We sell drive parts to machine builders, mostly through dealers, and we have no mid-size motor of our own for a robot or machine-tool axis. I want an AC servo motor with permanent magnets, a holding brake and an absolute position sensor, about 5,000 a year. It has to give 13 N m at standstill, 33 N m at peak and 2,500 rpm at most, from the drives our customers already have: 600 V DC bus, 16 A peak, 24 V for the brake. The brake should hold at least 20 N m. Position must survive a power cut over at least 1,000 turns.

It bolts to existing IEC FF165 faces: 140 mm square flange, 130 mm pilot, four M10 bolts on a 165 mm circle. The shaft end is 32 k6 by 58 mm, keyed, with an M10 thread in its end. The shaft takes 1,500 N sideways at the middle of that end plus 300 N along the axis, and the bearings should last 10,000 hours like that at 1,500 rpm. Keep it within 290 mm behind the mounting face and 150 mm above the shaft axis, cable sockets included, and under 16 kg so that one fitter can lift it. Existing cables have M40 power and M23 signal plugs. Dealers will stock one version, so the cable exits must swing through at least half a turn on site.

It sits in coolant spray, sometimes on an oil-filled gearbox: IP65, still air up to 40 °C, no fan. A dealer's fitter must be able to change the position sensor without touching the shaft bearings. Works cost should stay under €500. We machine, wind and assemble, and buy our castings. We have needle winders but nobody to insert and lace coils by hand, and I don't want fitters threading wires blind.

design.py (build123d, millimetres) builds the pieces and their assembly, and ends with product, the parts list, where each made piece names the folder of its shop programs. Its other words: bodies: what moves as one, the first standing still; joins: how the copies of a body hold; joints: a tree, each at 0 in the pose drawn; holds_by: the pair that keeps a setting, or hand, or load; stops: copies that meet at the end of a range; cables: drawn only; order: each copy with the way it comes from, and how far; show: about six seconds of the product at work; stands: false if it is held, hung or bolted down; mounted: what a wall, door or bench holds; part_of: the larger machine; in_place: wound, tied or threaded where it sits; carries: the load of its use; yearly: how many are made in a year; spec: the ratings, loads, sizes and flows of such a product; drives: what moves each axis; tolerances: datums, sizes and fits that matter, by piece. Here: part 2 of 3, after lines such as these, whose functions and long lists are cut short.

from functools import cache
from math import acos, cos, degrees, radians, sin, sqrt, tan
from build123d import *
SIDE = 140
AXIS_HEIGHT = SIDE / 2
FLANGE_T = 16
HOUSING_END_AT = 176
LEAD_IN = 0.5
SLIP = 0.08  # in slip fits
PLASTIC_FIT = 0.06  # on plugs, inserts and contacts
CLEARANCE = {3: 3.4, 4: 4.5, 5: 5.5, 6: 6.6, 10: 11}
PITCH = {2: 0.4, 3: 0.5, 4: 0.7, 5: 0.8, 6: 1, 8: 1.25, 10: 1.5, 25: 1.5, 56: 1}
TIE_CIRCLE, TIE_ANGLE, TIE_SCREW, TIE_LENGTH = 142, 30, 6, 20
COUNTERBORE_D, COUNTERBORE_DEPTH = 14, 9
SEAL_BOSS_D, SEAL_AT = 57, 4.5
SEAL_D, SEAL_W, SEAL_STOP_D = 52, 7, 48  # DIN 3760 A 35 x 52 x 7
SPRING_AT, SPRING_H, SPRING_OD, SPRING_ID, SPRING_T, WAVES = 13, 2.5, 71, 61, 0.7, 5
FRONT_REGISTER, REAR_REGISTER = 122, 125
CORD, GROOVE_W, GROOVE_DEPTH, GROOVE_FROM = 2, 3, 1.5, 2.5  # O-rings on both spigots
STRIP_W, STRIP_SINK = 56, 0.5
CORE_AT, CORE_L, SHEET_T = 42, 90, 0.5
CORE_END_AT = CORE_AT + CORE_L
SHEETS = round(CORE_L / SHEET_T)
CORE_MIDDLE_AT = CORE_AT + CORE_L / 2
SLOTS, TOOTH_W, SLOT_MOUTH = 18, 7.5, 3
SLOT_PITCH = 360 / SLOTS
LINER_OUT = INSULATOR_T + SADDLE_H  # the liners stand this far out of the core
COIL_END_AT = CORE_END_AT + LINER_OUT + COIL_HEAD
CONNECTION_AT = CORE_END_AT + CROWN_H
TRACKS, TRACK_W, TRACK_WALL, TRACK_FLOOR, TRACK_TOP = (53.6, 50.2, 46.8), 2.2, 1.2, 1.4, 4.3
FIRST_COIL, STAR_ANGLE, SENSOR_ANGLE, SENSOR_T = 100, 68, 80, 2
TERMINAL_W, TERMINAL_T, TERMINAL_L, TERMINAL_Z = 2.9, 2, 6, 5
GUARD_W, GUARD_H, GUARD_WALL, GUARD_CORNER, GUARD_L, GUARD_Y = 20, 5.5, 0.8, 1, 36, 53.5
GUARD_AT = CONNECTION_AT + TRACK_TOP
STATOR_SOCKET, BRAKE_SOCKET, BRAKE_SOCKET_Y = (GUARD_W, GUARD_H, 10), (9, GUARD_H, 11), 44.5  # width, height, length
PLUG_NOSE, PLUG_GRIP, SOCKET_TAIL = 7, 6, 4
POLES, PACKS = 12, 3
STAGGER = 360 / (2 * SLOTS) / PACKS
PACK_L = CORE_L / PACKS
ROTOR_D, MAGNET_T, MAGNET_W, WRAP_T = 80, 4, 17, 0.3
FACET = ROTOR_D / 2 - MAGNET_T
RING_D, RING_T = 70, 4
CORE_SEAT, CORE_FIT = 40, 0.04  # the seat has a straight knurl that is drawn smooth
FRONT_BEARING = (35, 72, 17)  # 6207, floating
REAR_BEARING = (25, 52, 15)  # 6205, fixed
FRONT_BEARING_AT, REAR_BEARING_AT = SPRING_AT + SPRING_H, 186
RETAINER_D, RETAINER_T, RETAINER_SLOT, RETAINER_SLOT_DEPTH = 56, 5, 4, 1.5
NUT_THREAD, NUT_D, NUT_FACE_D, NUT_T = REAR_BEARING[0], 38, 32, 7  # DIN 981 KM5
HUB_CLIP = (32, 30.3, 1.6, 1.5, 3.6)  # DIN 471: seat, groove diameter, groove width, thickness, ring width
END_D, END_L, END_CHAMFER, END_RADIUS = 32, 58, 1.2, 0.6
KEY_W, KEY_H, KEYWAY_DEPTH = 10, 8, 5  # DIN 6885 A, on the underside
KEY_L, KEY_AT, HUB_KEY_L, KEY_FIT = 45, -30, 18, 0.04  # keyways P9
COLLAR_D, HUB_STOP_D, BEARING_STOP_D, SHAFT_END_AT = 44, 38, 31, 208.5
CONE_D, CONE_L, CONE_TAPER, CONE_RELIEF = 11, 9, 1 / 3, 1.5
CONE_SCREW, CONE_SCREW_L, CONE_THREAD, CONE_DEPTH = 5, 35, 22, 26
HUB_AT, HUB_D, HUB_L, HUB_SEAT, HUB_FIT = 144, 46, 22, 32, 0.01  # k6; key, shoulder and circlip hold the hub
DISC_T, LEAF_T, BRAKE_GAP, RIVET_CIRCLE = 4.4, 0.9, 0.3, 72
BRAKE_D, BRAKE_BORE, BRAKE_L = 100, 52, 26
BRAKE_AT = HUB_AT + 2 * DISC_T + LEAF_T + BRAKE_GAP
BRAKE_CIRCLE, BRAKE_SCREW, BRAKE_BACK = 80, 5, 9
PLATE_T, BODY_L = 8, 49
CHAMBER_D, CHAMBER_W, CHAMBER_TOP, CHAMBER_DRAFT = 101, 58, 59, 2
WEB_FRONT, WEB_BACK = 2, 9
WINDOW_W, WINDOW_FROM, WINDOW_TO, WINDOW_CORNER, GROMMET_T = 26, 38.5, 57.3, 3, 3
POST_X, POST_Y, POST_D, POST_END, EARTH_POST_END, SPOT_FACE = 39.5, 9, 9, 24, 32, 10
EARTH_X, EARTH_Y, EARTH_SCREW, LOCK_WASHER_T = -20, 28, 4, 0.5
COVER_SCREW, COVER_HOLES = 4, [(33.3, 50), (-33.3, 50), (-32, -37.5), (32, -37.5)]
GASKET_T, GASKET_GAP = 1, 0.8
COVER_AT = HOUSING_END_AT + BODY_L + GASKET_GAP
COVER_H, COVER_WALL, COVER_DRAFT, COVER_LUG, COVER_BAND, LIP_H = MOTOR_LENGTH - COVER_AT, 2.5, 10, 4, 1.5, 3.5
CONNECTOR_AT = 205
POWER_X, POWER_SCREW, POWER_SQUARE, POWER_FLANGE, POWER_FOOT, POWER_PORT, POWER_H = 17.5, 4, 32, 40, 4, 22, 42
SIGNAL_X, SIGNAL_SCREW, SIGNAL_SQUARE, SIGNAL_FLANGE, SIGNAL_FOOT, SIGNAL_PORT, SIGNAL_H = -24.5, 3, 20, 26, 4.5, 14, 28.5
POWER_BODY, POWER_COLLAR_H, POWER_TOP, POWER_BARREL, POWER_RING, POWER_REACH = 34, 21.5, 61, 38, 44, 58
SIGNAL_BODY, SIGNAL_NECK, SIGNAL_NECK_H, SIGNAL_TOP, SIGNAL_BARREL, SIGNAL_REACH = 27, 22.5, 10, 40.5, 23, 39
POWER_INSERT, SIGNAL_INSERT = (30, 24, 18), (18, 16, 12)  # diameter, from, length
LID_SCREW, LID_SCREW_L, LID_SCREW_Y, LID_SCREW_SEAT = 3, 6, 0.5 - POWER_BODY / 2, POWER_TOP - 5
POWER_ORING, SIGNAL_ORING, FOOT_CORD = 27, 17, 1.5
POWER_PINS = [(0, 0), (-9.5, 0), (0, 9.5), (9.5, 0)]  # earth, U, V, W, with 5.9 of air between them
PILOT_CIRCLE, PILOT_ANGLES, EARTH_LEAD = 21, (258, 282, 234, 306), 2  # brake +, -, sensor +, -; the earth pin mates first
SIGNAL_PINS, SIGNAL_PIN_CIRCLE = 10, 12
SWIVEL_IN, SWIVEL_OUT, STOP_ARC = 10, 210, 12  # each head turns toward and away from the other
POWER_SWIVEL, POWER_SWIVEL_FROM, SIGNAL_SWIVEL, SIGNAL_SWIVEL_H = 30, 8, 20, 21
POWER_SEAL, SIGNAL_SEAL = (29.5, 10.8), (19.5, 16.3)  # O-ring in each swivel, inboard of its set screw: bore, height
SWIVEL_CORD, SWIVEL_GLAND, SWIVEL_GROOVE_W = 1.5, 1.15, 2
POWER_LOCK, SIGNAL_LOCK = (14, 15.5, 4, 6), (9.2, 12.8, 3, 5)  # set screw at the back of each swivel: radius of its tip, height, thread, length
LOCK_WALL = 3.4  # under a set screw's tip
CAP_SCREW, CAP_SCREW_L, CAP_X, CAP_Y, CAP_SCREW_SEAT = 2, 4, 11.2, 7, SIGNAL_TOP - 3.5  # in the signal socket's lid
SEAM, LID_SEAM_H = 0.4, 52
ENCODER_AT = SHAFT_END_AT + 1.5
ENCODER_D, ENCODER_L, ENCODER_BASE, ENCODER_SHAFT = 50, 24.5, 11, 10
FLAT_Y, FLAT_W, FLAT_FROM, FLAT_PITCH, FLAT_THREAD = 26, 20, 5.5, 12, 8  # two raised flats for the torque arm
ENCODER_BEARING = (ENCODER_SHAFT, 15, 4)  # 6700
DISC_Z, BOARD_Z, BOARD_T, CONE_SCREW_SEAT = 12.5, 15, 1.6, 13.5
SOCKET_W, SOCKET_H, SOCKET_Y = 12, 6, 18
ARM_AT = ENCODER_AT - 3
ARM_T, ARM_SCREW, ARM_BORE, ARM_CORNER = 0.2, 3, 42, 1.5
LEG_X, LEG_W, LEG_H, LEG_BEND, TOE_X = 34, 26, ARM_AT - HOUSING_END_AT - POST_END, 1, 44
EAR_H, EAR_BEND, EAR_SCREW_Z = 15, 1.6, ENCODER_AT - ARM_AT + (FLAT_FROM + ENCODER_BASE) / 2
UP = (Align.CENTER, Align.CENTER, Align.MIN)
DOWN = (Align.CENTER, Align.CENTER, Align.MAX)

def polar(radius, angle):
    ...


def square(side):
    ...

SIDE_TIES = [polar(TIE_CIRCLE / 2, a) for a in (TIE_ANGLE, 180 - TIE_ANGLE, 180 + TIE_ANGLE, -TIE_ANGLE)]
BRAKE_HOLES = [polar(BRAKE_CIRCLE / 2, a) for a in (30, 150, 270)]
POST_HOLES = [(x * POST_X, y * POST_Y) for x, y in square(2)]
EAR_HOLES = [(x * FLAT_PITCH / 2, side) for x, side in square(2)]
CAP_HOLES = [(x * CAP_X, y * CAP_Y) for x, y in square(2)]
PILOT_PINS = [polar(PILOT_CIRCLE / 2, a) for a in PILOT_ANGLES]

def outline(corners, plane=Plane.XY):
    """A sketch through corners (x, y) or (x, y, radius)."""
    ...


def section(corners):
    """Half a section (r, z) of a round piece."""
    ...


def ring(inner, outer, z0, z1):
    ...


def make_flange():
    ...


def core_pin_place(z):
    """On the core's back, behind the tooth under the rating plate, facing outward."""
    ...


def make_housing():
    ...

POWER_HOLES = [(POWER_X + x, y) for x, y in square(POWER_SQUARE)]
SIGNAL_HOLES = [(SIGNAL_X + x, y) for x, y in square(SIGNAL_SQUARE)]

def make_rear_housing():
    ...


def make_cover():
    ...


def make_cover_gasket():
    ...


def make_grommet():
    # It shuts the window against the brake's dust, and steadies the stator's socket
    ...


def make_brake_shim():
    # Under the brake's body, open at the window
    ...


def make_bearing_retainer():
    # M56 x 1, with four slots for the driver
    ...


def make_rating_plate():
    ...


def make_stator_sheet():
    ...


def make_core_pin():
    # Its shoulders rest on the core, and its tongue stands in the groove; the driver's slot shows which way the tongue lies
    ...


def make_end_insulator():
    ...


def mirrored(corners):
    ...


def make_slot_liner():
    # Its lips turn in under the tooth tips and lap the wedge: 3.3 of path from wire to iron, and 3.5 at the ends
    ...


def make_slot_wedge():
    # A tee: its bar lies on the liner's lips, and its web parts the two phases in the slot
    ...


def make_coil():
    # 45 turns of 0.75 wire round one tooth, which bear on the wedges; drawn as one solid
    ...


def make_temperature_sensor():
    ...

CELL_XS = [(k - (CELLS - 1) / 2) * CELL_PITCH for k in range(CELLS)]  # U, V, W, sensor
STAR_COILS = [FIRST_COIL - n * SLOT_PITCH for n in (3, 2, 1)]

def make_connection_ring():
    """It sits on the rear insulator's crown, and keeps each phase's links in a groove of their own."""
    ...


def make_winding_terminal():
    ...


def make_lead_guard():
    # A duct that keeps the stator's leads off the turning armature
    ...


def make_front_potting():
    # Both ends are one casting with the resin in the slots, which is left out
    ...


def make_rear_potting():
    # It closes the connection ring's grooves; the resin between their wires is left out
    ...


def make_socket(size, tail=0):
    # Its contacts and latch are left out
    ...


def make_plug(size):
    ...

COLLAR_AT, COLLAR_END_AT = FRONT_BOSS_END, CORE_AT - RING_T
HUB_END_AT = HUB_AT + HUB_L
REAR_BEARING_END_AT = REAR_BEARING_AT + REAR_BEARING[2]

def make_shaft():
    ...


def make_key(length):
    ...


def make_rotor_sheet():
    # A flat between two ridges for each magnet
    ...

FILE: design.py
def make_magnet():
    with BuildPart() as magnet:
        with BuildSketch():
            Circle(ROTOR_D / 2)
            with Locations((FACET + MAGNET_T, 0)):
                Rectangle(2 * MAGNET_T, MAGNET_W, mode=Mode.INTERSECT)
        extrude(amount=PACK_L - 0.2)
    return magnet.part


def make_rotor_wrap():
    with BuildPart() as wrap:
        revolve(ring(ROTOR_D, ROTOR_D + 2 * WRAP_T, 0, CORE_L), Axis.Z)
    return wrap.part


def make_balance_ring():
    # Of steel, so that its fit stays as the rotor warms, and inside the magnets, so that it takes none of their flux
    # It closes the core, and is spot-drilled when the rotor is balanced
    with BuildPart() as disc:
        revolve(ring(CORE_SEAT, RING_D, 0, RING_T), Axis.Z)
        chamfer(disc.edges().filter_by(GeomType.CIRCLE), LEAD_IN)
    return disc.part


# ---------------------------------------------------------------- bearings, rings and seals

def ball_size(bore, outside):
    """Pitch radius and ball radius of a deep-groove bearing."""
    return (bore + outside) / 4, 0.15 * (outside - bore)


def make_inner_ring(bore, outside, width):
    pitch, ball = ball_size(bore, outside)
    with BuildPart() as race:
        revolve(ring(bore, bore + 0.32 * (outside - bore), 0, width), Axis.Z)
        chamfer(race.edges().filter_by(GeomType.CIRCLE).group_by(SortBy.RADIUS)[0], 0.3)
        with Locations((0, 0, width / 2)):
            Torus(pitch, ball + 0.02, mode=Mode.SUBTRACT)
    return race.part


def make_outer_ring(bore, outside, width):
    # With both seals; the row of balls is one ring
    pitch, ball = ball_size(bore, outside)
    land, lip = outside - 0.3 * (outside - bore), bore + 0.32 * (outside - bore) + 0.2
    with BuildPart() as race:
        revolve(ring(land, outside, 0, width), Axis.Z)
        chamfer(race.edges().filter_by(GeomType.CIRCLE).group_by(SortBy.RADIUS)[-1], 0.3)
        for z in (0.5, width - 1.5):
            revolve(ring(lip, land, z, z + 1), Axis.Z)
        with Locations((0, 0, width / 2)):
            Torus(pitch, ball)
    return race.part


def make_wave_spring():
    # It stands 3.4 high when free and presses with 335 N, more than the rated pull on the shaft; drawn only 0.15 into flange and bearing
    inner, outer, steps = SPRING_ID / 2, SPRING_OD / 2, 12
    rise = SPRING_H + 0.3 - SPRING_T
    with BuildPart() as wave:
        for angle in (360 / WAVES * k / steps for k in range(steps + 1)):
            with BuildSketch(Plane.XZ.rotated((0, 0, angle))):
                with Locations(((inner + outer) / 2, SPRING_H / 2 + rise / 2 * cos(radians(WAVES * angle)))):
                    Rectangle(outer - inner, SPRING_T)
        loft()
    with BuildPart() as spring:
        with PolarLocations(0, WAVES):
            add(wave.part)
    return spring.part


def make_retaining_ring(seat, groove, groove_w, thickness, width):
    middle = groove / 2 + 0.75 * width
    with BuildPart() as clip:
        with BuildSketch():
            with Locations((0, width / 4)):
                Circle(middle)
            with Locations(*[polar(middle, -90 + side * 11) for side in (-1, 1)]):
                Circle(0.62 * width)
                Circle(1, mode=Mode.SUBTRACT)
            Circle(groove / 2, mode=Mode.SUBTRACT)
            Rectangle(1.6, seat, align=(Align.CENTER, Align.MAX), mode=Mode.SUBTRACT)
        extrude(amount=thickness)
    return clip.part


def make_shaft_nut():
    bore, face, rim = NUT_THREAD / 2, NUT_FACE_D / 2, NUT_D / 2
    with BuildPart() as nut:
        revolve(section([(bore, 0), (face, 0), (rim, (rim - face) * tan(radians(30))), (rim, NUT_T), (bore, NUT_T)]), Axis.Z)
        with PolarLocations(rim, 4):
            Box(4, 5, NUT_T, align=UP, mode=Mode.SUBTRACT)
    return nut.part


def make_o_ring(bore, cord):
    with BuildPart() as o_ring:
        Torus((bore + cord) / 2, cord / 2)
    return o_ring.part


def make_shaft_seal():
    """Its open side and garter spring face outward, toward a gearbox's oil."""
    case, lip = SEAL_D / 2 + 0.1, FRONT_BEARING[0] / 2
    with BuildPart() as seal:
        revolve(section([(case - 0.4, 0), (case, 0.5), (case, SEAL_W - 1), (case - 0.6, SEAL_W), (lip + 1, SEAL_W), (lip + 1.2, 4), (lip - 0.15, 2.2), (lip + 0.8, 0.8),
                         (lip + 2.2, 0.8), (lip + 2.6, 5, 0.6), (case - 2.2, 5, 0.6), (case - 2, 0)]), Axis.Z)
        with Locations((0, 0, 2.4)):
            Torus(lip + 2.7, 0.9)
    return seal.part


# ---------------------------------------------------------------- brake: a bought unit

POLE_D, COIL_D, MAGNET_BORE, MAGNET_L = 66, 92, 84.5, 2.5
BYPASS_GAP = 0.5  # between the poles: the coil turns the magnet's flux across it, away from the armature
POLE_L = BRAKE_L - BRAKE_BACK - MAGNET_L
HUB_RIVETS = [polar(RIVET_CIRCLE / 2, a) for a in (30, 150, 270)]
ARMATURE_RIVETS = [(-x, -y) for x, y in HUB_RIVETS]


def make_brake_inner_pole():
    back = BRAKE_L - BRAKE_BACK
    with BuildPart() as pole:
        revolve(section([(BRAKE_BORE / 2, 0), (POLE_D / 2, 0), (POLE_D / 2, back), (BRAKE_D / 2, back), (BRAKE_D / 2, BRAKE_L - 0.3), (BRAKE_D / 2 - 0.3, BRAKE_L), (BRAKE_BORE / 2, BRAKE_L)]), Axis.Z)
        with Locations(*[(x, y, BRAKE_L) for x, y in BRAKE_HOLES]):
            Cylinder(BRAKE_SCREW / 2, BRAKE_BACK, align=DOWN, mode=Mode.SUBTRACT)
    return pole.part


def make_brake_outer_pole():
    with BuildPart() as pole:
        revolve(section([(COIL_D / 2, 0), (BRAKE_D / 2, 0), (BRAKE_D / 2, POLE_L), (POLE_D / 2 + BYPASS_GAP, POLE_L), (POLE_D / 2 + BYPASS_GAP, POLE_L - 3), (COIL_D / 2, POLE_L - 3)]), Axis.Z)
    return pole.part


def make_brake_magnet():
    with BuildPart() as magnet:
        revolve(ring(MAGNET_BORE, BRAKE_D - 1, POLE_L, POLE_L + MAGNET_L), Axis.Z)
    return magnet.part


def make_brake_coil():
    with BuildPart() as coil:
        revolve(ring(POLE_D, COIL_D, 1, POLE_L - 3), Axis.Z)
    return coil.part


def make_brake_hub():
    with BuildPart() as hub:
        revolve(section([(HUB_SEAT / 2 + LEAD_IN, 0), (RIVET_CIRCLE / 2 + 6, 0), (RIVET_CIRCLE / 2 + 6, DISC_T), (HUB_D / 2, DISC_T), (HUB_D / 2, HUB_L), (HUB_SEAT / 2, HUB_L), (HUB_SEAT / 2, LEAD_IN)]), Axis.Z)
        with BuildSketch():
            Rectangle(KEY_W + SLIP / 2, HUB_SEAT / 2 + KEY_H - KEYWAY_DEPTH + 0.3, align=(Align.CENTER, Align.MAX))
            with Locations(*HUB_RIVETS):
                Circle(1.5)
            with Locations(*ARMATURE_RIVETS):
                Circle(3.5)
        extrude(amount=HUB_L, mode=Mode.SUBTRACT)
    return hub.part


def make_brake_spring():
    with BuildPart() as leaf:
        revolve(ring(RIVET_CIRCLE - 12, RIVET_CIRCLE + 12, 0, LEAF_T), Axis.Z)
        with Locations(*HUB_RIVETS, *ARMATURE_RIVETS):
            Hole(1.5)
    return leaf.part


def make_brake_armature():
    with BuildPart() as armature:
        revolve(ring(BRAKE_BORE + 2, BRAKE_D - 1, 0, DISC_T), Axis.Z)
        with Locations(*ARMATURE_RIVETS):
            Hole(1.5)
        with Locations(*HUB_RIVETS):
            Hole(3.5)
    return armature.part


def make_brake_rivet():
    with BuildPart() as rivet:
        Cylinder(1.5, DISC_T + LEAF_T, align=DOWN)
        Cylinder(2.75, 1.5, align=UP)
    return rivet.part


# ---------------------------------------------------------------- encoder: a bought unit

def on_flat(x, side, y, z):
    """A place on the upper or lower flat, facing outward."""
    return Plane((x, side * y, z), x_dir=(1, 0, 0), z_dir=(0, side, 0)).location


def make_encoder_body():
    bore = ENCODER_BEARING[1] / 2
    with BuildPart() as body:
        revolve(section([(bore, 0), (ENCODER_D / 2, 0), (ENCODER_D / 2, ENCODER_BASE), (ENCODER_D / 2 - 0.6, ENCODER_BASE), (ENCODER_D / 2 - 0.6, BOARD_Z),
                         (ENCODER_D / 2 - 3, BOARD_Z), (ENCODER_D / 2 - 3, ENCODER_BASE), (bore, ENCODER_BASE)]), Axis.Z)
        with Locations((0, 0, FLAT_FROM)), GridLocations(0, 2 * FLAT_Y - 4, 1, 2):
            Box(FLAT_W, 4, ENCODER_BASE - FLAT_FROM, align=UP)
        with Locations(*[on_flat(x, side, FLAT_Y, (FLAT_FROM + ENCODER_BASE) / 2) for x, side in EAR_HOLES]):
            Cylinder(ARM_SCREW / 2, FLAT_THREAD, align=DOWN, mode=Mode.SUBTRACT)
    return body.part


def make_encoder_bearing():
    bore, outside, width = ENCODER_BEARING
    with BuildPart() as bearing:
        revolve(ring(bore + SLIP / 2, outside, 0, width), Axis.Z)
        chamfer(bearing.edges().filter_by(GeomType.CIRCLE), 0.3)
    return bearing.part


def make_encoder_shaft():
    # Hollow for the central screw; the thread in its mouth, for a jacking screw, is left off
    mouth, r, hole = SHAFT_END_AT - ENCODER_AT, ENCODER_SHAFT / 2, CLEARANCE[CONE_SCREW] / 2
    tip = mouth - CONE_L + 0.6
    with BuildPart() as shaft:
        revolve(section([(hole, tip), (CONE_D / 2 - (mouth - tip) * CONE_TAPER / 2, tip), (CONE_D / 2 + CONE_TAPER / 2, mouth + 1), (CONE_D / 2 + CONE_TAPER / 2, 0.4), (r, 0.4),
                         (r, ENCODER_BASE - 0.4), (r + 1.5, ENCODER_BASE - 0.4), (r + 1.5, ENCODER_BASE + 0.5), (r + 5, ENCODER_BASE + 0.5), (r + 5, DISC_Z), (r + 1, DISC_Z), (r + 1, ENCODER_L - 5),
                         (r - 0.5, ENCODER_L - 5), (r - 0.5, CONE_SCREW_SEAT), (hole, CONE_SCREW_SEAT)]), Axis.Z)
    return shaft.part


def make_code_disc():
    with BuildPart() as disc:
        revolve(ring(ENCODER_SHAFT + 2, ENCODER_D - 9, DISC_Z, DISC_Z + 1), Axis.Z)
    return disc.part


def make_encoder_board():
    """With its scanning chip in front; signal chip, memory and the turn counter's three gear stages behind."""
    back = BOARD_Z + BOARD_T
    with BuildPart() as board:
        revolve(ring(ENCODER_SHAFT + 4, ENCODER_D - 2, BOARD_Z, back), Axis.Z)
        with Locations((0, -16, BOARD_Z)):
            Box(7, 6, 1, align=DOWN)
        with Locations((15, 7, back)):
            Box(7, 7, 1.4, align=UP)
        with Locations((-15, 7, back)):
            Box(4, 5, 1.5, align=UP)
        with Locations((0, 0, back)), PolarLocations(16, 3, start_angle=220, angular_range=150):
            Cylinder(6, 4, align=UP)
    return board.part


def make_encoder_socket():
    with BuildPart() as socket:
        with Locations((0, SOCKET_Y, BOARD_Z + BOARD_T)):
            Box(SOCKET_W, 7, SOCKET_H, align=(Align.CENTER, Align.MIN, Align.MIN))
        with Locations((0, SOCKET_Y + 2, BOARD_Z + BOARD_T + SOCKET_H / 2)):
            Box(SOCKET_W - 2, 5, SOCKET_H - 2, align=(Align.CENTER, Align.MIN, Align.CENTER), mode=Mode.SUBTRACT)
            with Locations((2, 0, SOCKET_H / 2 - 0.5)):  # keyway
                Box(2, 5, 1, align=(Align.CENTER, Align.MIN, Align.CENTER), mode=Mode.SUBTRACT)
    return socket.part


def make_encoder_plug():
    with BuildPart() as plug:
        Box(SOCKET_W - 2 + PLASTIC_FIT, 5, SOCKET_H - 2 + PLASTIC_FIT, align=(Align.CENTER, Align.MIN, Align.CENTER))
        with Locations((2, 0, SOCKET_H / 2 - 0.6)):  # key
            Box(1.8, 5, 0.8, align=(Align.CENTER, Align.MIN, Align.CENTER))
        with Locations((0, 5, 0)):
            Box(SOCKET_W - 1.8, 4, SOCKET_H - 1, align=(Align.CENTER, Align.MIN, Align.CENTER))
    return plug.part


def make_encoder_cap():
    r, wall = ENCODER_D / 2, 0.6
    with BuildPart() as cap:
        revolve(section([(r - wall, ENCODER_BASE), (r, ENCODER_BASE), (r, ENCODER_L, 1.6), (11, ENCODER_L), (6.5, ENCODER_L - 4), (6.5, ENCODER_L - 4 - wall),
                         (6.8, ENCODER_L - 4 - wall), (11.3, ENCODER_L - wall), (r - wall, ENCODER_L - wall, 1)]), Axis.Z)
        with Locations((0, SOCKET_Y, BOARD_Z + BOARD_T + SOCKET_H / 2)):
            Box(SOCKET_W + 0.4, 10, SOCKET_H + 0.4, align=(Align.CENTER, Align.MIN, Align.CENTER), mode=Mode.SUBTRACT)
    return cap.part


FRAME_X, FRAME_Y = LEG_X - ARM_T - LEG_BEND, FLAT_Y - EAR_BEND  # where the bends begin


def arm_frame():
    """The corners of a quarter of the torque arm's frame, from a leg to an ear."""
    return [(FRAME_X - 1.5, LEG_W / 2, 2), (FLAT_W / 2, FRAME_Y - 1.5, 2)]


def make_torque_arm():
    """A folded spring in two crossed pairs of leaves: the legs on the posts yield across, the ears on the encoder up and down, the frame along the axis.

    It follows the shaft with about 45 N/mm radially and 2 N/mm axially, and holds the encoder with about 1,000 N m/rad.
    """
    quarter = [(FRAME_X, LEG_W / 2), *arm_frame(), (FLAT_W / 2, FRAME_Y)]
    half = quarter + [(-x, y, *r) for x, y, *r in reversed(quarter)]
    leg = [(FRAME_X - 1, 0), (LEG_X - ARM_T, 0, LEG_BEND), (LEG_X - ARM_T, -LEG_H, LEG_BEND + ARM_T), (TOE_X, -LEG_H), (TOE_X, ARM_T - LEG_H),
           (LEG_X, ARM_T - LEG_H, LEG_BEND), (LEG_X, ARM_T, LEG_BEND + ARM_T), (FRAME_X - 1, ARM_T)]
    ear = [(FRAME_Y - 1, 0), (FLAT_Y + ARM_T, 0, EAR_BEND + ARM_T), (FLAT_Y + ARM_T, EAR_H), (FLAT_Y, EAR_H), (FLAT_Y, ARM_T, EAR_BEND), (FRAME_Y - 1, ARM_T)]
    with BuildPart() as arm:
        extrude(outline(half + mirrored(half)), amount=ARM_T, dir=(0, 0, 1))
        Hole(ARM_BORE / 2)
        for side in (1, -1):
            extrude(outline([(side * x, *rest) for x, *rest in leg], Plane.XZ), amount=LEG_W / 2, both=True)
            extrude(outline([(side * y, *rest) for y, *rest in ear], Plane.YZ), amount=FLAT_W / 2, both=True)
        tips = [edge for edge in arm.edges() if edge.length < 2 * ARM_T and (abs(edge.center().X) > TOE_X - ARM_T or edge.center().Z > EAR_H - ARM_T)]
        fillet(tips, ARM_CORNER)
        with Locations(*[(x, y, -LEG_H) for x, y in POST_HOLES], *[on_flat(x, side, FLAT_Y, EAR_SCREW_Z) for x, side in EAR_HOLES]):
            Cylinder(CLEARANCE[ARM_SCREW] / 2, ARM_T, align=UP, mode=Mode.SUBTRACT)
    return arm.part


# ---------------------------------------------------------------- connectors: bought, z up, barrel toward +y

def barrel(height):
    """Places a shape that is drawn along z in a connector's barrel."""
    return Plane((0, 0, height), x_dir=(-1, 0, 0), z_dir=(0, 1, 0))


def swivel_stop(d, top, grow=0, left=0, right=0):
    """The lug on a swivel of diameter d or, grown and drawn out to both sides, its groove."""
    with BuildPart() as stop:
        revolve(Rot(0, 0, 90 - STOP_ARC / 2 - right) * ring(d - 1.5 - grow, d + 1.5 + grow, top - 3 - grow, top), Axis.Z, STOP_ARC + left + right)
    return stop.part


def lock_groove(tip, z, screw, length):
    """The groove round a swivel in which its set screw bears."""
    return ring(2 * tip, 2 * tip + 3, z - screw / 2 - 0.1, z + screw / 2 + 0.1)


def seal_groove(bore, z):
    """The groove in a swivel's bore that holds its O-ring."""
    return ring(bore, bore + SWIVEL_CORD + SWIVEL_GLAND, z - SWIVEL_GROOVE_W / 2, z + SWIVEL_GROOVE_W / 2)


def lock_place(tip, z, screw, length):
    return barrel(z).location * Pos(0, 0, tip + length)


def lock_hole(tip, z, screw, length):
    with BuildPart() as hole:
        with Locations(lock_place(tip, z, screw, length + 1)):
            Cylinder(screw / 2, length + 1, align=DOWN)
    return hole.part


def connector_foot(flange, foot, screws, screw, port, o_ring):
    with BuildPart() as plate:
        with BuildSketch():
            RectangleRounded(flange, flange, 2.5)
            with Locations(*square(screws)):
                Circle(CLEARANCE[screw] / 2 - 0.1, mode=Mode.SUBTRACT)
        extrude(amount=foot)
        chamfer(plate.faces().sort_by(Axis.Z)[-1].outer_wire().edges(), 0.4)
        # Pilot and O-ring groove
        revolve(section([(0, -3), (port / 2 - 0.5, -3), (port / 2 - 0.1, -2.5), (port / 2 - 0.1, 0), (0, 0)]), Axis.Z)
        revolve(ring(o_ring, o_ring + 4.1, 0, 1.15), Axis.Z, mode=Mode.SUBTRACT)
    return plate.part


def make_power_base():
    r = POWER_FLANGE / 2 - 0.2
    with BuildPart() as base:
        add(connector_foot(POWER_FLANGE, POWER_FOOT, POWER_SQUARE, POWER_SCREW, POWER_PORT, POWER_ORING))
        revolve(section([(0, POWER_FOOT - 1), (r, POWER_FOOT - 1), (r, POWER_COLLAR_H - 3), (r - 0.4, POWER_COLLAR_H - 2.7), (r, POWER_COLLAR_H - 2.4), (r, POWER_COLLAR_H, 1), (0, POWER_COLLAR_H)]), Axis.Z)
        with Locations(*[(x, y, POWER_FOOT) for x, y in square(POWER_SQUARE)]):
            Cylinder(4.8, POWER_COLLAR_H, align=UP, mode=Mode.SUBTRACT)
        revolve(section([(0, -3), (POWER_PORT / 2 - 1.3, -3), (POWER_PORT / 2 - 1.3, 3), (13, POWER_SWIVEL_FROM), (15, POWER_SWIVEL_FROM), (15, POWER_COLLAR_H), (0, POWER_COLLAR_H)]), Axis.Z, mode=Mode.SUBTRACT)
        revolve(seal_groove(*POWER_SEAL), Axis.Z, mode=Mode.SUBTRACT)
        add(swivel_stop(POWER_SWIVEL, POWER_COLLAR_H, 0.2, SWIVEL_IN, SWIVEL_OUT), mode=Mode.SUBTRACT)
        add(lock_hole(*POWER_LOCK), mode=Mode.SUBTRACT)
        # The seam down the collar's front
        with Locations((0, -r, POWER_FOOT)):
            Box(SEAM, 2 * SEAM, POWER_COLLAR_H - POWER_FOOT - 2.7, align=UP, mode=Mode.SUBTRACT)
    return base.part


def make_power_elbow():
    r, (insert, start, length) = POWER_BODY / 2, POWER_INSERT
    with BuildPart() as elbow:
        revolve(section([(0, POWER_SWIVEL_FROM), (15 - SLIP - LEAD_IN, POWER_SWIVEL_FROM), (15 - SLIP, POWER_SWIVEL_FROM + 2 * LEAD_IN), (15 - SLIP, POWER_COLLAR_H),
                         (r + 0.9, POWER_COLLAR_H), (r + 0.9, POWER_COLLAR_H + 2), (r, POWER_COLLAR_H + 3), (r, POWER_TOP), (0, POWER_TOP)]), Axis.Z)
        add(swivel_stop(POWER_SWIVEL, POWER_COLLAR_H))
        revolve(lock_groove(*POWER_LOCK), Axis.Z, mode=Mode.SUBTRACT)
        # The head is round at the back, and has a rib for the lid's screw in front
        with BuildSketch(Plane.XY.offset(POWER_H - 2)):
            add(outline([(r, 0), (r, 1.5), (r - 7, 12), (7 - r, 12), (-r, 1.5), (-r, 0), (-9.5, -13.5), (-5.5, -r - 3, 1.5), (5.5, -r - 3, 1.5), (9.5, -13.5)]))
        extrude(amount=POWER_TOP - POWER_H + 2, dir=(0, 0, 1))
        # The lid's seam, on both sides of the rib
        with BuildSketch(Plane.XY.offset(LID_SEAM_H)):
            Circle(r + 1)
            Circle(r - SEAM, mode=Mode.SUBTRACT)
            Rectangle(2 * POWER_BODY, POWER_BODY, align=(Align.CENTER, Align.MAX), mode=Mode.INTERSECT)
            Rectangle(22, 2 * POWER_BODY, mode=Mode.SUBTRACT)
        extrude(amount=SEAM, mode=Mode.SUBTRACT)
        with Locations((0, LID_SCREW_Y, LID_SCREW_SEAT)):
            Cylinder(4.3, 6, align=UP, mode=Mode.SUBTRACT)
            Cylinder(LID_SCREW / 2, LID_SCREW_L + 1, align=DOWN, mode=Mode.SUBTRACT)
            with Locations((0, -3, 0)):
                Box(8.6, 6, 6, align=UP, mode=Mode.SUBTRACT)
        # Barrel, collar and M40 x 1.5 thread
        collar = start + length
        revolve(barrel(POWER_H) * section([(0, 1), (r - 0.5, 1), (POWER_BARREL / 2, 24), (POWER_BARREL / 2, collar), (POWER_RING / 2, collar, 0.8), (POWER_RING / 2, collar + 4, 0.8),
                                           (20, collar + 4), (20, POWER_REACH - 1), (19, POWER_REACH), (0, POWER_REACH)]), Axis((0, 0, POWER_H), (0, 1, 0)))
        # Lead way, narrower in the swivel to leave a wall under the set screw
        way = POWER_LOCK[0] - LOCK_WALL
        revolve(section([(0, 0), (way, 0), (way, POWER_COLLAR_H - 2), (13, POWER_COLLAR_H + 2), (13, POWER_TOP - 6), (0, POWER_TOP - 6)]), Axis.Z, mode=Mode.SUBTRACT)
        revolve(barrel(POWER_H) * section([(0, 0), (12, 0), (14, 8), (14, start), (insert / 2, start), (insert / 2, collar), (17.5, collar), (17.5, POWER_REACH), (0, POWER_REACH)]),
                Axis((0, 0, POWER_H), (0, 1, 0)), mode=Mode.SUBTRACT)
    return elbow.part


def make_lid_screw(d, length):
    with BuildPart() as head:
        Cylinder(d + 0.4, d, align=UP)
        fillet(head.edges().sort_by(Axis.Z)[-1], 0.4 * d)
        with BuildSketch(Plane.XY.offset(d)):
            RegularPolygon(d / 2 + 0.1, 6)
        extrude(amount=-0.6 * d, mode=Mode.SUBTRACT)
        Cylinder(d / 2, length, align=DOWN)
    return head.part


def make_signal_base():
    with BuildPart() as base:
        add(connector_foot(SIGNAL_FLANGE, SIGNAL_FOOT, SIGNAL_SQUARE, SIGNAL_SCREW, SIGNAL_PORT, SIGNAL_ORING))
        revolve(section([(0, SIGNAL_FOOT - 1), (SIGNAL_NECK / 2 + 1, SIGNAL_FOOT - 1), (SIGNAL_NECK / 2 + 1, SIGNAL_FOOT + 1.2), (SIGNAL_NECK / 2, SIGNAL_FOOT + 2.2), (SIGNAL_NECK / 2, SIGNAL_NECK_H),
                         (10 - SLIP, SIGNAL_NECK_H), (10 - SLIP, SIGNAL_SWIVEL_H - 2 * LEAD_IN), (10 - SLIP - LEAD_IN, SIGNAL_SWIVEL_H), (0, SIGNAL_SWIVEL_H)]), Axis.Z)
        add(swivel_stop(SIGNAL_SWIVEL, SIGNAL_SWIVEL_H, 0.2, SWIVEL_OUT, SWIVEL_IN), mode=Mode.SUBTRACT)
        revolve(lock_groove(*SIGNAL_LOCK), Axis.Z, mode=Mode.SUBTRACT)
        with Locations(*[(x, y, SIGNAL_FOOT) for x, y in square(SIGNAL_SQUARE)]):
            Cylinder(3.2, SIGNAL_NECK_H, align=UP, mode=Mode.SUBTRACT)
        # Lead way
        way = SIGNAL_LOCK[0] - LOCK_WALL
        revolve(section([(0, -3), (way, -3), (way, SIGNAL_SWIVEL_H - 4), (8, SIGNAL_SWIVEL_H), (0, SIGNAL_SWIVEL_H)]), Axis.Z, mode=Mode.SUBTRACT)
    return base.part


def make_signal_elbow():
    r, lid, (insert, start, length) = SIGNAL_BODY / 2, SIGNAL_TOP - 4, SIGNAL_INSERT
    with BuildPart() as elbow:
        revolve(section([(0, SIGNAL_NECK_H), (SIGNAL_NECK / 2 + 0.3, SIGNAL_NECK_H), (r, SIGNAL_NECK_H + 4, 3), (r, lid), (0, lid)]), Axis.Z)
        # A boss for the set screw
        with Locations(lock_place(*SIGNAL_LOCK)):
            Cylinder(2.6, SIGNAL_LOCK[3], align=DOWN)
        # The lid, with a screw in a notch at each corner
        with BuildSketch(Plane.XY.offset(lid)):
            RectangleRounded(SIGNAL_BODY + 0.4, SIGNAL_BODY + 0.4, 8)
        extrude(amount=SIGNAL_TOP - lid - 1)
        fillet(elbow.edges().group_by(Axis.Z)[-1], 1)
        with Locations((0, 0, SIGNAL_TOP)):
            Cone(r - 1.5, r - 2.5, 1, align=DOWN)
        with Locations(*[(x, y, CAP_SCREW_SEAT) for x, y in CAP_HOLES]):
            Cylinder(CAP_SCREW, CAP_SCREW_L + 2, align=DOWN)
            Cylinder(CAP_SCREW + 0.8, SIGNAL_TOP - CAP_SCREW_SEAT, align=UP, mode=Mode.SUBTRACT)
            Cylinder(CAP_SCREW / 2, CAP_SCREW_L + 1, align=DOWN, mode=Mode.SUBTRACT)
        # Barrel and M23 x 1 thread
        collar = start + length
        revolve(barrel(SIGNAL_H) * section([(0, 1), (SIGNAL_BARREL / 2 - 0.5, 1), (SIGNAL_BARREL / 2 - 0.5, collar - 3), (r + 0.3, collar - 3, 0.5), (r + 0.3, collar, 0.5),
                                            (SIGNAL_BARREL / 2, collar), (SIGNAL_BARREL / 2, SIGNAL_REACH - 0.6), (SIGNAL_BARREL / 2 - 0.6, SIGNAL_REACH), (0, SIGNAL_REACH)]), Axis((0, 0, SIGNAL_H), (0, 1, 0)))
        # Lead way
        Cylinder(10, lid - 0.5, align=UP, mode=Mode.SUBTRACT)
        revolve(barrel(SIGNAL_H) * section([(0, 0), (7.5, 0), (8.3, start), (insert / 2, start), (insert / 2, collar), (10, collar), (10, SIGNAL_REACH), (0, SIGNAL_REACH)]),
                Axis((0, 0, SIGNAL_H), (0, 1, 0)), mode=Mode.SUBTRACT)
        revolve(seal_groove(*SIGNAL_SEAL), Axis.Z, mode=Mode.SUBTRACT)
        add(swivel_stop(SIGNAL_SWIVEL, SIGNAL_SWIVEL_H))
        add(lock_hole(*SIGNAL_LOCK), mode=Mode.SUBTRACT)
    return elbow.part


SIGNAL_PIN_PLACES = [polar(SIGNAL_PIN_CIRCLE / 2, 360 / SIGNAL_PINS * k) for k in range(SIGNAL_PINS)]
POWER_PIN_D, PILOT_PIN_D, SIGNAL_PIN_D = 3.6, 2, 1


def make_insert(size, pins):
    """The contact carrier, with a chamber for each crimp barrel and a key on its face."""
    d, _, length = size
    with BuildPart() as insert:
        Cylinder((d + PLASTIC_FIT) / 2, length, align=UP)
        with Locations(Location((*polar(d / 2 - 1.5, 50), length), (0, 0, 50))):
            Box(2, d / 10, 5, align=UP)
        for places, pin in pins:
            with Locations(*places):
                Hole((pin - PLASTIC_FIT) / 2)
                Cylinder(pin / 2 + 0.5, length / 2, align=UP, mode=Mode.SUBTRACT)
    return insert.part


def make_contact(d, size, lead=0):
    """A crimp barrel sunk in the insert and a pin before it."""
    back, shoulder, tip = size[2] / 4, size[2] / 2, size[2] * 1.65 + lead
    with BuildPart() as contact:
        revolve(section([(0, back), (d / 2 + 0.3, back), (d / 2 + 0.3, shoulder), (d / 2, shoulder), (d / 2, tip, d / 3), (0, tip)]), Axis.Z)
    return contact.part


# ---------------------------------------------------------------- standard parts

def make_cap_screw(d, length):
    head, key = {3: (5.5, 2.5), 4: (7, 3), 5: (8.5, 4), 6: (10, 5)}[d]
    with BuildPart() as screw:
        revolve(section([(0, -length), (0.39 * d, -length), (d / 2, 0.11 * d - length), (d / 2, 0), (head / 2, 0), (head / 2, 0.9 * d), (0.45 * head, d), (0, d)]), Axis.Z)
        with BuildSketch(Plane.XY.offset(d)):
            RegularPolygon(key / 2, 6, major_radius=False)
        extrude(amount=-0.55 * d, mode=Mode.SUBTRACT)
    return screw.part


def make_button_screw(d, length):
    head, height, key = {3: (5.7, 1.65, 2), 4: (7.6, 2.2, 2.5)}[d]
    with BuildPart() as screw:
        with BuildSketch(Plane.XZ):
            with BuildLine():
                Polyline((0.24 * head, height), (0, height), (0, -length), (0.39 * d, -length), (d / 2, 0.11 * d - length), (d / 2, 0), (head / 2, 0), (head / 2, 0.15 * height))
                RadiusArc((head / 2, 0.15 * height), (0.24 * head, height), -0.55 * head)
            make_face()
        revolve(axis=Axis.Z)
        with BuildSketch(Plane.XY.offset(height)):
            RegularPolygon(key / 2, 6, major_radius=False)
        extrude(amount=-0.6 * height, mode=Mode.SUBTRACT)
    return screw.part


def make_set_screw(d, length):
    with BuildPart() as screw:
        revolve(section([(0, -length), (0.32 * d, -length), (d / 2, 0.18 * d - length), (d / 2, 0), (0, 0)]), Axis.Z)
        with BuildSketch():
            RegularPolygon(d / 4, 6, major_radius=False)
        extrude(amount=-0.6 * d, mode=Mode.SUBTRACT)
    return screw.part


def make_lock_washer():
    # Its twisted teeth are drawn flat
    with BuildPart() as washer:
        with BuildSketch():
            Circle(EARTH_SCREW)
            Circle(EARTH_SCREW / 2 + 0.15, mode=Mode.SUBTRACT)
            with PolarLocations(EARTH_SCREW, 11):
                Rectangle(1.6, 0.4, mode=Mode.SUBTRACT)
        extrude(amount=LOCK_WASHER_T)
    return washer.part


LUG_T, LUG_L = 0.8, 13


def make_earth_terminal():
    with BuildPart() as lug:
        with BuildSketch():
            Circle(4)
            Rectangle(LUG_L - 1, 3, align=(Align.MIN, Align.CENTER))
            Circle(EARTH_SCREW / 2 + 0.15, mode=Mode.SUBTRACT)
        extrude(amount=LUG_T)
        with BuildSketch(Plane.YZ.offset(LUG_L)):
            with Locations((0, 2)):
                Circle(1.9)
        extrude(amount=-6)
    return lug.part


# ---------------------------------------------------------------- places

MOTOR = Plane((0, 0, AXIS_HEIGHT), x_dir=(-1, 0, 0), z_dir=(0, 1, 0)).location
FLIP = Rot(180, 0, 0)


def at(station, x=0, y=0, turn=0):
    return MOTOR * Location((x, y, station), (0, 0, turn))


def on_pad(x, y=0, z=0):
    return Location((x, CONNECTOR_AT + y, SIDE + z))


def in_barrel(x, height, size, pin=(0, 0)):
    return on_pad(x) * barrel(height).location * Pos(*pin, size[1])


TOOTH_ANGLES = [k * SLOT_PITCH for k in range(SLOTS)]
SLOT_ANGLES = [a + SLOT_PITCH / 2 for a in TOOTH_ANGLES]

PACK_SHEETS = SHEETS // PACKS
LUG_ANGLE, LUG_AT = 90, HOUSING_END_AT + EARTH_POST_END
STATOR_PLUG_AT, BRAKE_PLUG_AT = GUARD_AT + GUARD_L + STATOR_SOCKET[2], BRAKE_AT + BRAKE_L + BRAKE_SOCKET[2]
PLUG = (0, SOCKET_Y + 2, ENCODER_AT + BOARD_Z + BOARD_T + SOCKET_H / 2)

if __name__ == "__main__":
    stator_sheet, rotor_sheet, magnet, coil = make_stator_sheet(), make_rotor_sheet(), make_magnet(), make_coil()
    insulator, liner, wedge, balance_ring = make_end_insulator(), make_slot_liner(), make_slot_wedge(), make_balance_ring()
    tie_screw, brake_screw, m4_screw = make_cap_screw(TIE_SCREW, TIE_LENGTH), make_cap_screw(BRAKE_SCREW, 12), make_cap_screw(COVER_SCREW, 12)
    power_screw, signal_screw, arm_screw = make_button_screw(POWER_SCREW, 10), make_button_screw(SIGNAL_SCREW, 10), make_button_screw(ARM_SCREW, 6)
    power_contact, pilot_contact, signal_contact = make_contact(POWER_PIN_D, POWER_INSERT), make_contact(PILOT_PIN_D, POWER_INSERT), make_contact(SIGNAL_PIN_D, SIGNAL_INSERT)
    rivet, encoder_bearing, terminal = make_brake_rivet(), make_encoder_bearing(), make_winding_terminal()
    lock_washer, cap_screw = make_lock_washer(), make_lid_screw(CAP_SCREW, CAP_SCREW_L)
    assembly = Compound(children=[
        at(0) * make_flange(),  # Flange-1
        at(FLANGE_T) * make_housing(),  # Housing-1
        at(HOUSING_END_AT) * make_rear_housing(),  # Rear housing-1
        at(COVER_AT) * make_cover(),  # Cover-1
        at(COVER_AT - (GASKET_GAP + GASKET_T) / 2) * make_cover_gasket(),  # Cover gasket-1
        Plane((SIDE / 2 - STRIP_SINK, CORE_MIDDLE_AT, AXIS_HEIGHT), x_dir=(0, 1, 0), z_dir=(1, 0, 0)).location * make_rating_plate(),  # Rating plate-1
        at(0) * core_pin_place(CORE_MIDDLE_AT) * make_core_pin(),  # Core pin-1
        *[at(COUNTERBORE_DEPTH, x, y) * FLIP * tie_screw for x, y in SIDE_TIES],  # Tie screw
        *[at(HOUSING_END_AT + PLATE_T, x, y) * tie_screw for x, y in SIDE_TIES],  # Tie screw
        *[at(COVER_AT + COVER_LUG + LOCK_WASHER_T, x, y) * m4_screw for x, y in COVER_HOLES],  # Cover screw
        at(FLANGE_T + GROOVE_FROM + GROOVE_W / 2) * make_o_ring(FRONT_REGISTER - 2 * GROOVE_DEPTH, CORD),  # Front O-ring-1
        at(HOUSING_END_AT - GROOVE_FROM - GROOVE_W / 2) * make_o_ring(REAR_REGISTER - 2 * GROOVE_DEPTH, CORD),  # Rear O-ring-1
        at(SEAL_AT) * make_shaft_seal(),  # Shaft seal-1
        at(SPRING_AT) * make_wave_spring(),  # Wave spring-1
        *[at(CORE_AT + k * SHEET_T) * stator_sheet for k in range(SHEETS)],  # Stator sheet
        at(CORE_AT) * FLIP * insulator,  # End insulator-1
        at(CORE_END_AT) * insulator,  # End insulator-2
        *[at(CORE_AT - LINER_OUT, turn=a) * liner for a in SLOT_ANGLES],  # Slot liner
        *[at(CORE_MIDDLE_AT, turn=a) * coil for a in TOOTH_ANGLES],  # Coil
        *[at(CORE_AT - LINER_OUT, turn=a) * wedge for a in SLOT_ANGLES],  # Slot wedge
        at(COIL_END_AT, *polar(TRACKS[1], SENSOR_ANGLE), SENSOR_ANGLE) * make_temperature_sensor(),  # Temperature sensor-1
        at(CONNECTION_AT) * make_connection_ring(),  # Connection ring-1
        *[at(CONNECTION_AT + TERMINAL_Z, x, GUARD_Y) * terminal for x in CELL_XS[:3]],  # Winding terminal
        at(CONNECTION_AT, turn=STAR_ANGLE) * Location((TRACKS[0], -TERMINAL_L / 2, TRACK_FLOOR + TERMINAL_W / 2), (-90, 0, 90)) * terminal,  # Winding terminal-4
        at(GUARD_AT, 0, GUARD_Y) * make_lead_guard(),  # Lead guard-1
        at(GUARD_AT + GUARD_L, 0, GUARD_Y) * make_socket(STATOR_SOCKET, SOCKET_TAIL),  # Stator socket-1
        at(STATOR_PLUG_AT, 0, GUARD_Y) * make_plug(STATOR_SOCKET),  # Stator plug-1
        at(CORE_AT) * FLIP * make_front_potting(),  # Front potting-1
        at(CORE_END_AT) * make_rear_potting(),  # Rear potting-1
        at(0) * make_shaft(),  # Shaft-1
        at(KEY_AT, 0, KEYWAY_DEPTH - END_D / 2) * make_key(KEY_L),  # Key-1
        at(HUB_AT + HUB_L / 2, 0, KEYWAY_DEPTH - HUB_SEAT / 2) * make_key(HUB_KEY_L),  # Hub key-1
        *[at(station) * balance_ring for station in (COLLAR_END_AT, CORE_END_AT)],  # Balance ring
        *[at(CORE_AT + k * SHEET_T, turn=k // PACK_SHEETS * STAGGER) * rotor_sheet for k in range(SHEETS)],  # Rotor sheet
        *[at(CORE_AT + p * PACK_L + 0.1, turn=p * STAGGER + k * 360 / POLES) * magnet for p in range(PACKS) for k in range(POLES)],  # Magnet
        at(CORE_AT) * make_rotor_wrap(),  # Rotor wrap-1
        at(FRONT_BEARING_AT) * make_inner_ring(*FRONT_BEARING),  # Front inner ring-1
        at(FRONT_BEARING_AT) * make_outer_ring(*FRONT_BEARING),  # Front outer ring-1
        at(REAR_BEARING_AT) * make_inner_ring(*REAR_BEARING),  # Rear inner ring-1
        at(REAR_BEARING_AT) * make_outer_ring(*REAR_BEARING),  # Rear outer ring-1
        at(HUB_END_AT) * make_retaining_ring(*HUB_CLIP),  # Hub circlip-1
        at(REAR_BEARING_END_AT) * make_shaft_nut(),  # Shaft nut-1
        at(REAR_BEARING_AT - RETAINER_T) * make_bearing_retainer(),  # Bearing retainer-1
        at(HUB_AT) * make_brake_hub(),  # Brake hub-1
        at(HUB_AT + DISC_T) * make_brake_spring(),  # Brake spring-1
        at(HUB_AT + DISC_T + LEAF_T) * make_brake_armature(),  # Brake armature-1
        *[at(HUB_AT + DISC_T + LEAF_T, x, y) * rivet for x, y in HUB_RIVETS],  # Brake rivet
        *[at(HUB_AT + DISC_T, x, y) * FLIP * rivet for x, y in ARMATURE_RIVETS],  # Brake rivet
        at(BRAKE_AT) * make_brake_inner_pole(),  # Brake inner pole-1
        at(BRAKE_AT) * make_brake_outer_pole(),  # Brake outer pole-1
        at(BRAKE_AT) * make_brake_magnet(),  # Brake magnet-1
        at(BRAKE_AT) * make_brake_coil(),  # Brake coil-1
        at(BRAKE_AT + BRAKE_L) * make_brake_shim(),  # Brake shim-1
        at(BRAKE_AT + BRAKE_L, 0, BRAKE_SOCKET_Y) * make_socket(BRAKE_SOCKET),  # Brake socket-1
        at(BRAKE_PLUG_AT, 0, BRAKE_SOCKET_Y) * make_plug(BRAKE_SOCKET),  # Brake plug-1
        at(HOUSING_END_AT + WEB_BACK - GROMMET_T) * make_grommet(),  # Grommet-1
        *[at(HOUSING_END_AT + WEB_BACK, x, y) * brake_screw for x, y in BRAKE_HOLES],  # Brake screw
        at(ENCODER_AT) * make_encoder_body(),  # Encoder body-1
        *[at(ENCODER_AT + z) * encoder_bearing for z in (0.4, ENCODER_BASE - 0.4 - ENCODER_BEARING[2])],  # Encoder bearing
        at(ENCODER_AT) * make_encoder_shaft(),  # Encoder shaft-1
        at(ENCODER_AT) * make_code_disc(),  # Code disc-1
        at(ENCODER_AT) * make_encoder_board(),  # Encoder board-1
        at(ENCODER_AT) * make_encoder_socket(),  # Encoder socket-1
        at(ENCODER_AT) * make_encoder_cap(),  # Encoder cap-1
        at(PLUG[2], *PLUG[:2]) * make_encoder_plug(),  # Encoder plug-1
        at(ENCODER_AT + CONE_SCREW_SEAT) * make_cap_screw(CONE_SCREW, CONE_SCREW_L),  # Encoder screw-1
        at(ARM_AT) * make_torque_arm(),  # Torque arm-1
        *[at(ARM_AT) * on_flat(x, side, FLAT_Y + ARM_T, EAR_SCREW_Z) * arm_screw for x, side in EAR_HOLES],  # Arm screw
        *[at(ARM_AT - LEG_H + ARM_T, x, y) * arm_screw for x, y in POST_HOLES],  # Arm screw
        at(LUG_AT, EARTH_X, EARTH_Y, LUG_ANGLE) * make_earth_terminal(),  # Earth terminal-1
        at(LUG_AT + LUG_T, EARTH_X, EARTH_Y) * lock_washer,  # Lock washer-1
        *[at(COVER_AT + COVER_LUG, x, y) * lock_washer for x, y in COVER_HOLES],  # Lock washer
        at(LUG_AT + LUG_T + LOCK_WASHER_T, EARTH_X, EARTH_Y) * make_button_screw(EARTH_SCREW, 8),  # Earth screw-1
        on_pad(POWER_X) * make_power_base(),  # Power base-1
        on_pad(POWER_X) * make_power_elbow(),  # Power elbow-1
        on_pad(POWER_X, z=POWER_SEAL[1]) * make_o_ring(POWER_SEAL[0], SWIVEL_CORD),  # Power swivel O-ring-1
        on_pad(POWER_X) * lock_place(*POWER_LOCK) * make_set_screw(*POWER_LOCK[2:]),  # Power lock screw-1
        on_pad(POWER_X, LID_SCREW_Y, LID_SCREW_SEAT) * make_lid_screw(LID_SCREW, LID_SCREW_L),  # Lid screw-1
        in_barrel(POWER_X, POWER_H, POWER_INSERT) * make_insert(POWER_INSERT, [(POWER_PINS, POWER_PIN_D), (PILOT_PINS, PILOT_PIN_D)]),  # Power insert-1
        in_barrel(POWER_X, POWER_H, POWER_INSERT, POWER_PINS[0]) * make_contact(POWER_PIN_D, POWER_INSERT, EARTH_LEAD),  # Earth contact-1
        *[in_barrel(POWER_X, POWER_H, POWER_INSERT, pin) * power_contact for pin in POWER_PINS[1:]],  # Power contact
        *[in_barrel(POWER_X, POWER_H, POWER_INSERT, pin) * pilot_contact for pin in PILOT_PINS],  # Pilot contact
        on_pad(POWER_X, z=0.575) * make_o_ring(POWER_ORING, FOOT_CORD),  # Power O-ring-1
        *[on_pad(x, y, POWER_FOOT) * power_screw for x, y in POWER_HOLES],  # Power screw
        on_pad(SIGNAL_X) * make_signal_base(),  # Signal base-1
        on_pad(SIGNAL_X) * make_signal_elbow(),  # Signal elbow-1
        on_pad(SIGNAL_X, z=SIGNAL_SEAL[1]) * make_o_ring(SIGNAL_SEAL[0], SWIVEL_CORD),  # Signal swivel O-ring-1
        on_pad(SIGNAL_X) * lock_place(*SIGNAL_LOCK) * make_set_screw(*SIGNAL_LOCK[2:]),  # Signal lock screw-1
        *[on_pad(SIGNAL_X + x, y, CAP_SCREW_SEAT) * cap_screw for x, y in CAP_HOLES],  # Signal lid screw
        in_barrel(SIGNAL_X, SIGNAL_H, SIGNAL_INSERT) * make_insert(SIGNAL_INSERT, [(SIGNAL_PIN_PLACES, SIGNAL_PIN_D)]),  # Signal insert-1
        *[in_barrel(SIGNAL_X, SIGNAL_H, SIGNAL_INSERT, pin) * signal_contact for pin in SIGNAL_PIN_PLACES],  # Signal contact
        on_pad(SIGNAL_X, z=0.575) * make_o_ring(SIGNAL_ORING, FOOT_CORD),  # Signal O-ring-1
        *[on_pad(x, y, SIGNAL_FOOT) * signal_screw for x, y in SIGNAL_HOLES],  # Signal screw
    ])


# ---------------------------------------------------------------- wiring

REAR, FRONT, ABOVE, BELOW = [0, 1, 0], [0, -1, 0], [0, 0, 1], [0, 0, -1]
TRACK_AT, TAIL = CONNECTION_AT + TRACK_FLOOR + 1, 1.5  # a coil's tails rise this many degrees to each side of its middle
TERMINAL_AT, SOCKET_TAIL_AT = CONNECTION_AT + TERMINAL_Z, GUARD_AT + GUARD_L - SOCKET_TAIL
PHASE_COLOURS = ("brown", "black", "grey")
# Where each lead lies in the power connector's port
EARTH_PORT, PHASE_PORTS, PILOT_PORTS = (0, 0.5), [(5, -2), (0, -4), (-5, -2)], [(1.5, 5), (-1.5, 5), (4.5, 4), (-4.5, 4)]


def spot(station, x, y):
    return [-x, station, AXIS_HEIGHT + y]


def around(station, radius, angle):
    return spot(station, *polar(radius, angle))


def along(angle, way=1):
    return [way * sin(radians(angle)), 0, way * cos(radians(angle))]


def cable(d, colour, points):
    """Each point is a place, a heading and, if it isn't on the frame, its body."""
    return {"d": d, "finish": f"{colour} plastic", "through": [[body[0] if body else "frame", place, heading] for place, heading, *body in points]}


def in_groove(radius, start, end, lift=0):
    """Up from a coil's end, and along a groove of the connection ring from one angle to another."""
    way = 1 if end > start else -1
    first, steps = start + 4 * way, round(abs(end - start) / 15) or 1
    arc = [first + (end - first) * k / steps for k in range(steps + 1)]
    return [(around(COIL_END_AT, radius, start), REAR), *[(around(TRACK_AT + lift, radius, a), along(a, way)) for a in arc]]


def link(radius, start, end, colour):
    """The sleeved wire from one coil to the next of its phase."""
    return cable(1.2, colour, [*in_groove(radius, start + TAIL, end - TAIL - 4), (around(COIL_END_AT, radius, end - TAIL), FRONT)])


def into_cell(x):
    """Across the connection ring's bay and up between two fins."""
    return [(spot(TRACK_AT, x - 0.3, GUARD_Y - GUARD_H / 2), [-0.3, 0, 1]), (spot(TERMINAL_AT, x, GUARD_Y), REAR)]


def to_contact(head, x, height, size, port, pin):
    """Up through a connector's port and round its elbow to the back of a contact."""
    bend = min(size[1] - 8 - port[1], 14)
    return [([x + port[0], CONNECTOR_AT + port[1], SIDE - 3], ABOVE), ([x + port[0], CONNECTOR_AT + port[1], SIDE + height + pin[1] - bend], ABOVE, head),
            ([x - pin[0], CONNECTOR_AT + size[1] - 2, SIDE + height + pin[1]], REAR, head),
            ([x - pin[0], CONNECTOR_AT + size[1] + size[2] / 4, SIDE + height + pin[1]], REAR, head)]


def to_power(port, pin):
    return to_contact("power head", POWER_X, POWER_H, POWER_INSERT, port, pin)


def from_plug(station, x, y, port, pin):
    """From the back of an inner plug, through a loop that lets it be drawn and the head be swivelled, to a power contact."""
    rise = [POWER_X + port[0], CONNECTOR_AT + port[1], AXIS_HEIGHT + CHAMBER_TOP]
    loop = spot(CONNECTOR_AT + 3 + x / 2, (x - rise[0]) / 2, y - 6)
    return [(spot(station + PLUG_GRIP, x, y), REAR), (loop, [1, 0, 0]), (rise, ABOVE), *to_power(port, pin)]


def wiring():
    cables = []
    for k, (radius, colour) in enumerate(zip(TRACKS, PHASE_COLOURS)):
        first, x = FIRST_COIL + k * SLOT_PITCH, CELL_XS[k]
        cables += [link(radius, first + n * 3 * SLOT_PITCH, first + (n + 1) * 3 * SLOT_PITCH, colour) for n in range(SLOTS // 3 - 1)]
        tail = [*in_groove(radius, first - TAIL, FIRST_COIL - 3), *into_cell(x)] if k else [(spot(COIL_END_AT, x, GUARD_Y - 0.6), REAR), (spot(TERMINAL_AT, x, GUARD_Y), REAR)]
        cables.append(cable(1.2, colour, tail))
        cables.append(cable(2.2, colour, [(spot(TERMINAL_AT + TERMINAL_L, x, GUARD_Y), REAR), (spot(SOCKET_TAIL_AT, x, GUARD_Y), REAR)]))
        cables.append(cable(2.2, colour, from_plug(STATOR_PLUG_AT, x, GUARD_Y, PHASE_PORTS[k], POWER_PINS[1 + k])))
    # Star point: the free ends of the three last coils meet in one terminal
    reach = degrees(TERMINAL_L / 2 / TRACKS[0])
    for start, end, lift in ((STAR_COILS[0] + TAIL, STAR_ANGLE - reach, 1.2), (STAR_COILS[1] - TAIL, STAR_ANGLE - reach, 0), (STAR_COILS[2] - TAIL, STAR_ANGLE + reach, 0)):
        cables.append(cable(1.2, "white", in_groove(TRACKS[0], start, end, lift)))
    cables.append(cable(2.2, "green", [(spot(LUG_AT + 2, EARTH_X, EARTH_Y + LUG_L), ABOVE), *to_power(EARTH_PORT, POWER_PINS[0])]))
    for k, side in enumerate((-1, 1)):
        cables.append(cable(1.4, ("red", "blue")[k], from_plug(BRAKE_PLUG_AT, 1.5 * side, BRAKE_SOCKET_Y, PILOT_PORTS[k], PILOT_PINS[k])))
        x, colour = CELL_XS[3] + 0.6 * side, ("yellow", "white")[k]
        sensor = around(COIL_END_AT + SENSOR_T, TRACKS[1], SENSOR_ANGLE + 3 - 0.8 * side)
        cables.append(cable(1, colour, [(sensor, [0, 1, 1]), (spot(TERMINAL_AT, x, GUARD_Y), REAR), (spot(SOCKET_TAIL_AT, x, GUARD_Y), REAR)]))
        cables.append(cable(1, colour, from_plug(STATOR_PLUG_AT, x, GUARD_Y, PILOT_PORTS[2 + k], PILOT_PINS[2 + k])))
    for k, colour in enumerate(("red", "blue", "white", "brown", "pink", "black", "grey", "orange")):
        pin = SIGNAL_PIN_PLACES[4 - k if k < 4 else 2 + k]
        across, deep = 2 * (k % 4) - 3, 2 * (k // 4) - 1
        plug = spot(PLUG[2] + deep, across, PLUG[1] + 9)
        cables.append(cable(0.9, colour, [(plug, ABOVE), (spot(PLUG[2] - 6 + deep + across / 3, 10 + across, 44 - across / 2), [-0.6, -1, 0.6]), *to_contact("signal head", SIGNAL_X, SIGNAL_H, SIGNAL_INSERT, (-across, 1.5 * deep), pin)]))
    return cables


# ---------------------------------------------------------------- product

def copies(name, count, first=1):
    return [f"{name}-{n}" for n in range(first, first + count)]


def put(names, way, travel):
    return {"put": [names] if isinstance(names, str) else names, "from": way, "travel": travel}


def made(name, material, finish, **words):
    return {name: {"folder": name.lower().replace(" ", "_"), "material": material, "finish": finish, **words}}


def bought(unit, *parts, **words):
    """The parts of one unit: name, material, finish, grams and, for some, their threads."""
    return {name: {"bought": unit, "material": material, "finish": finish, "grams": grams, **({"threads": threads[0]} if threads else {}), **words}
            for name, material, finish, grams, *threads in parts}


def threads_at(d, holes, start, end, male=False):
    return [{"male": male, "d": d, "pitch": PITCH[d], "from": [x, y, start], "to": [x, y, end]} for x, y in holes]


def side_thread(d, x, z, start, end):
    return {"male": False, "d": d, "pitch": PITCH[d], "from": [x, start, z], "to": [x, end, z]}


def band(d, z, size, **words):
    """The tolerance of the round face of diameter d at z."""
    return {"at": [d / 2, 0, z], "size": size, **words}
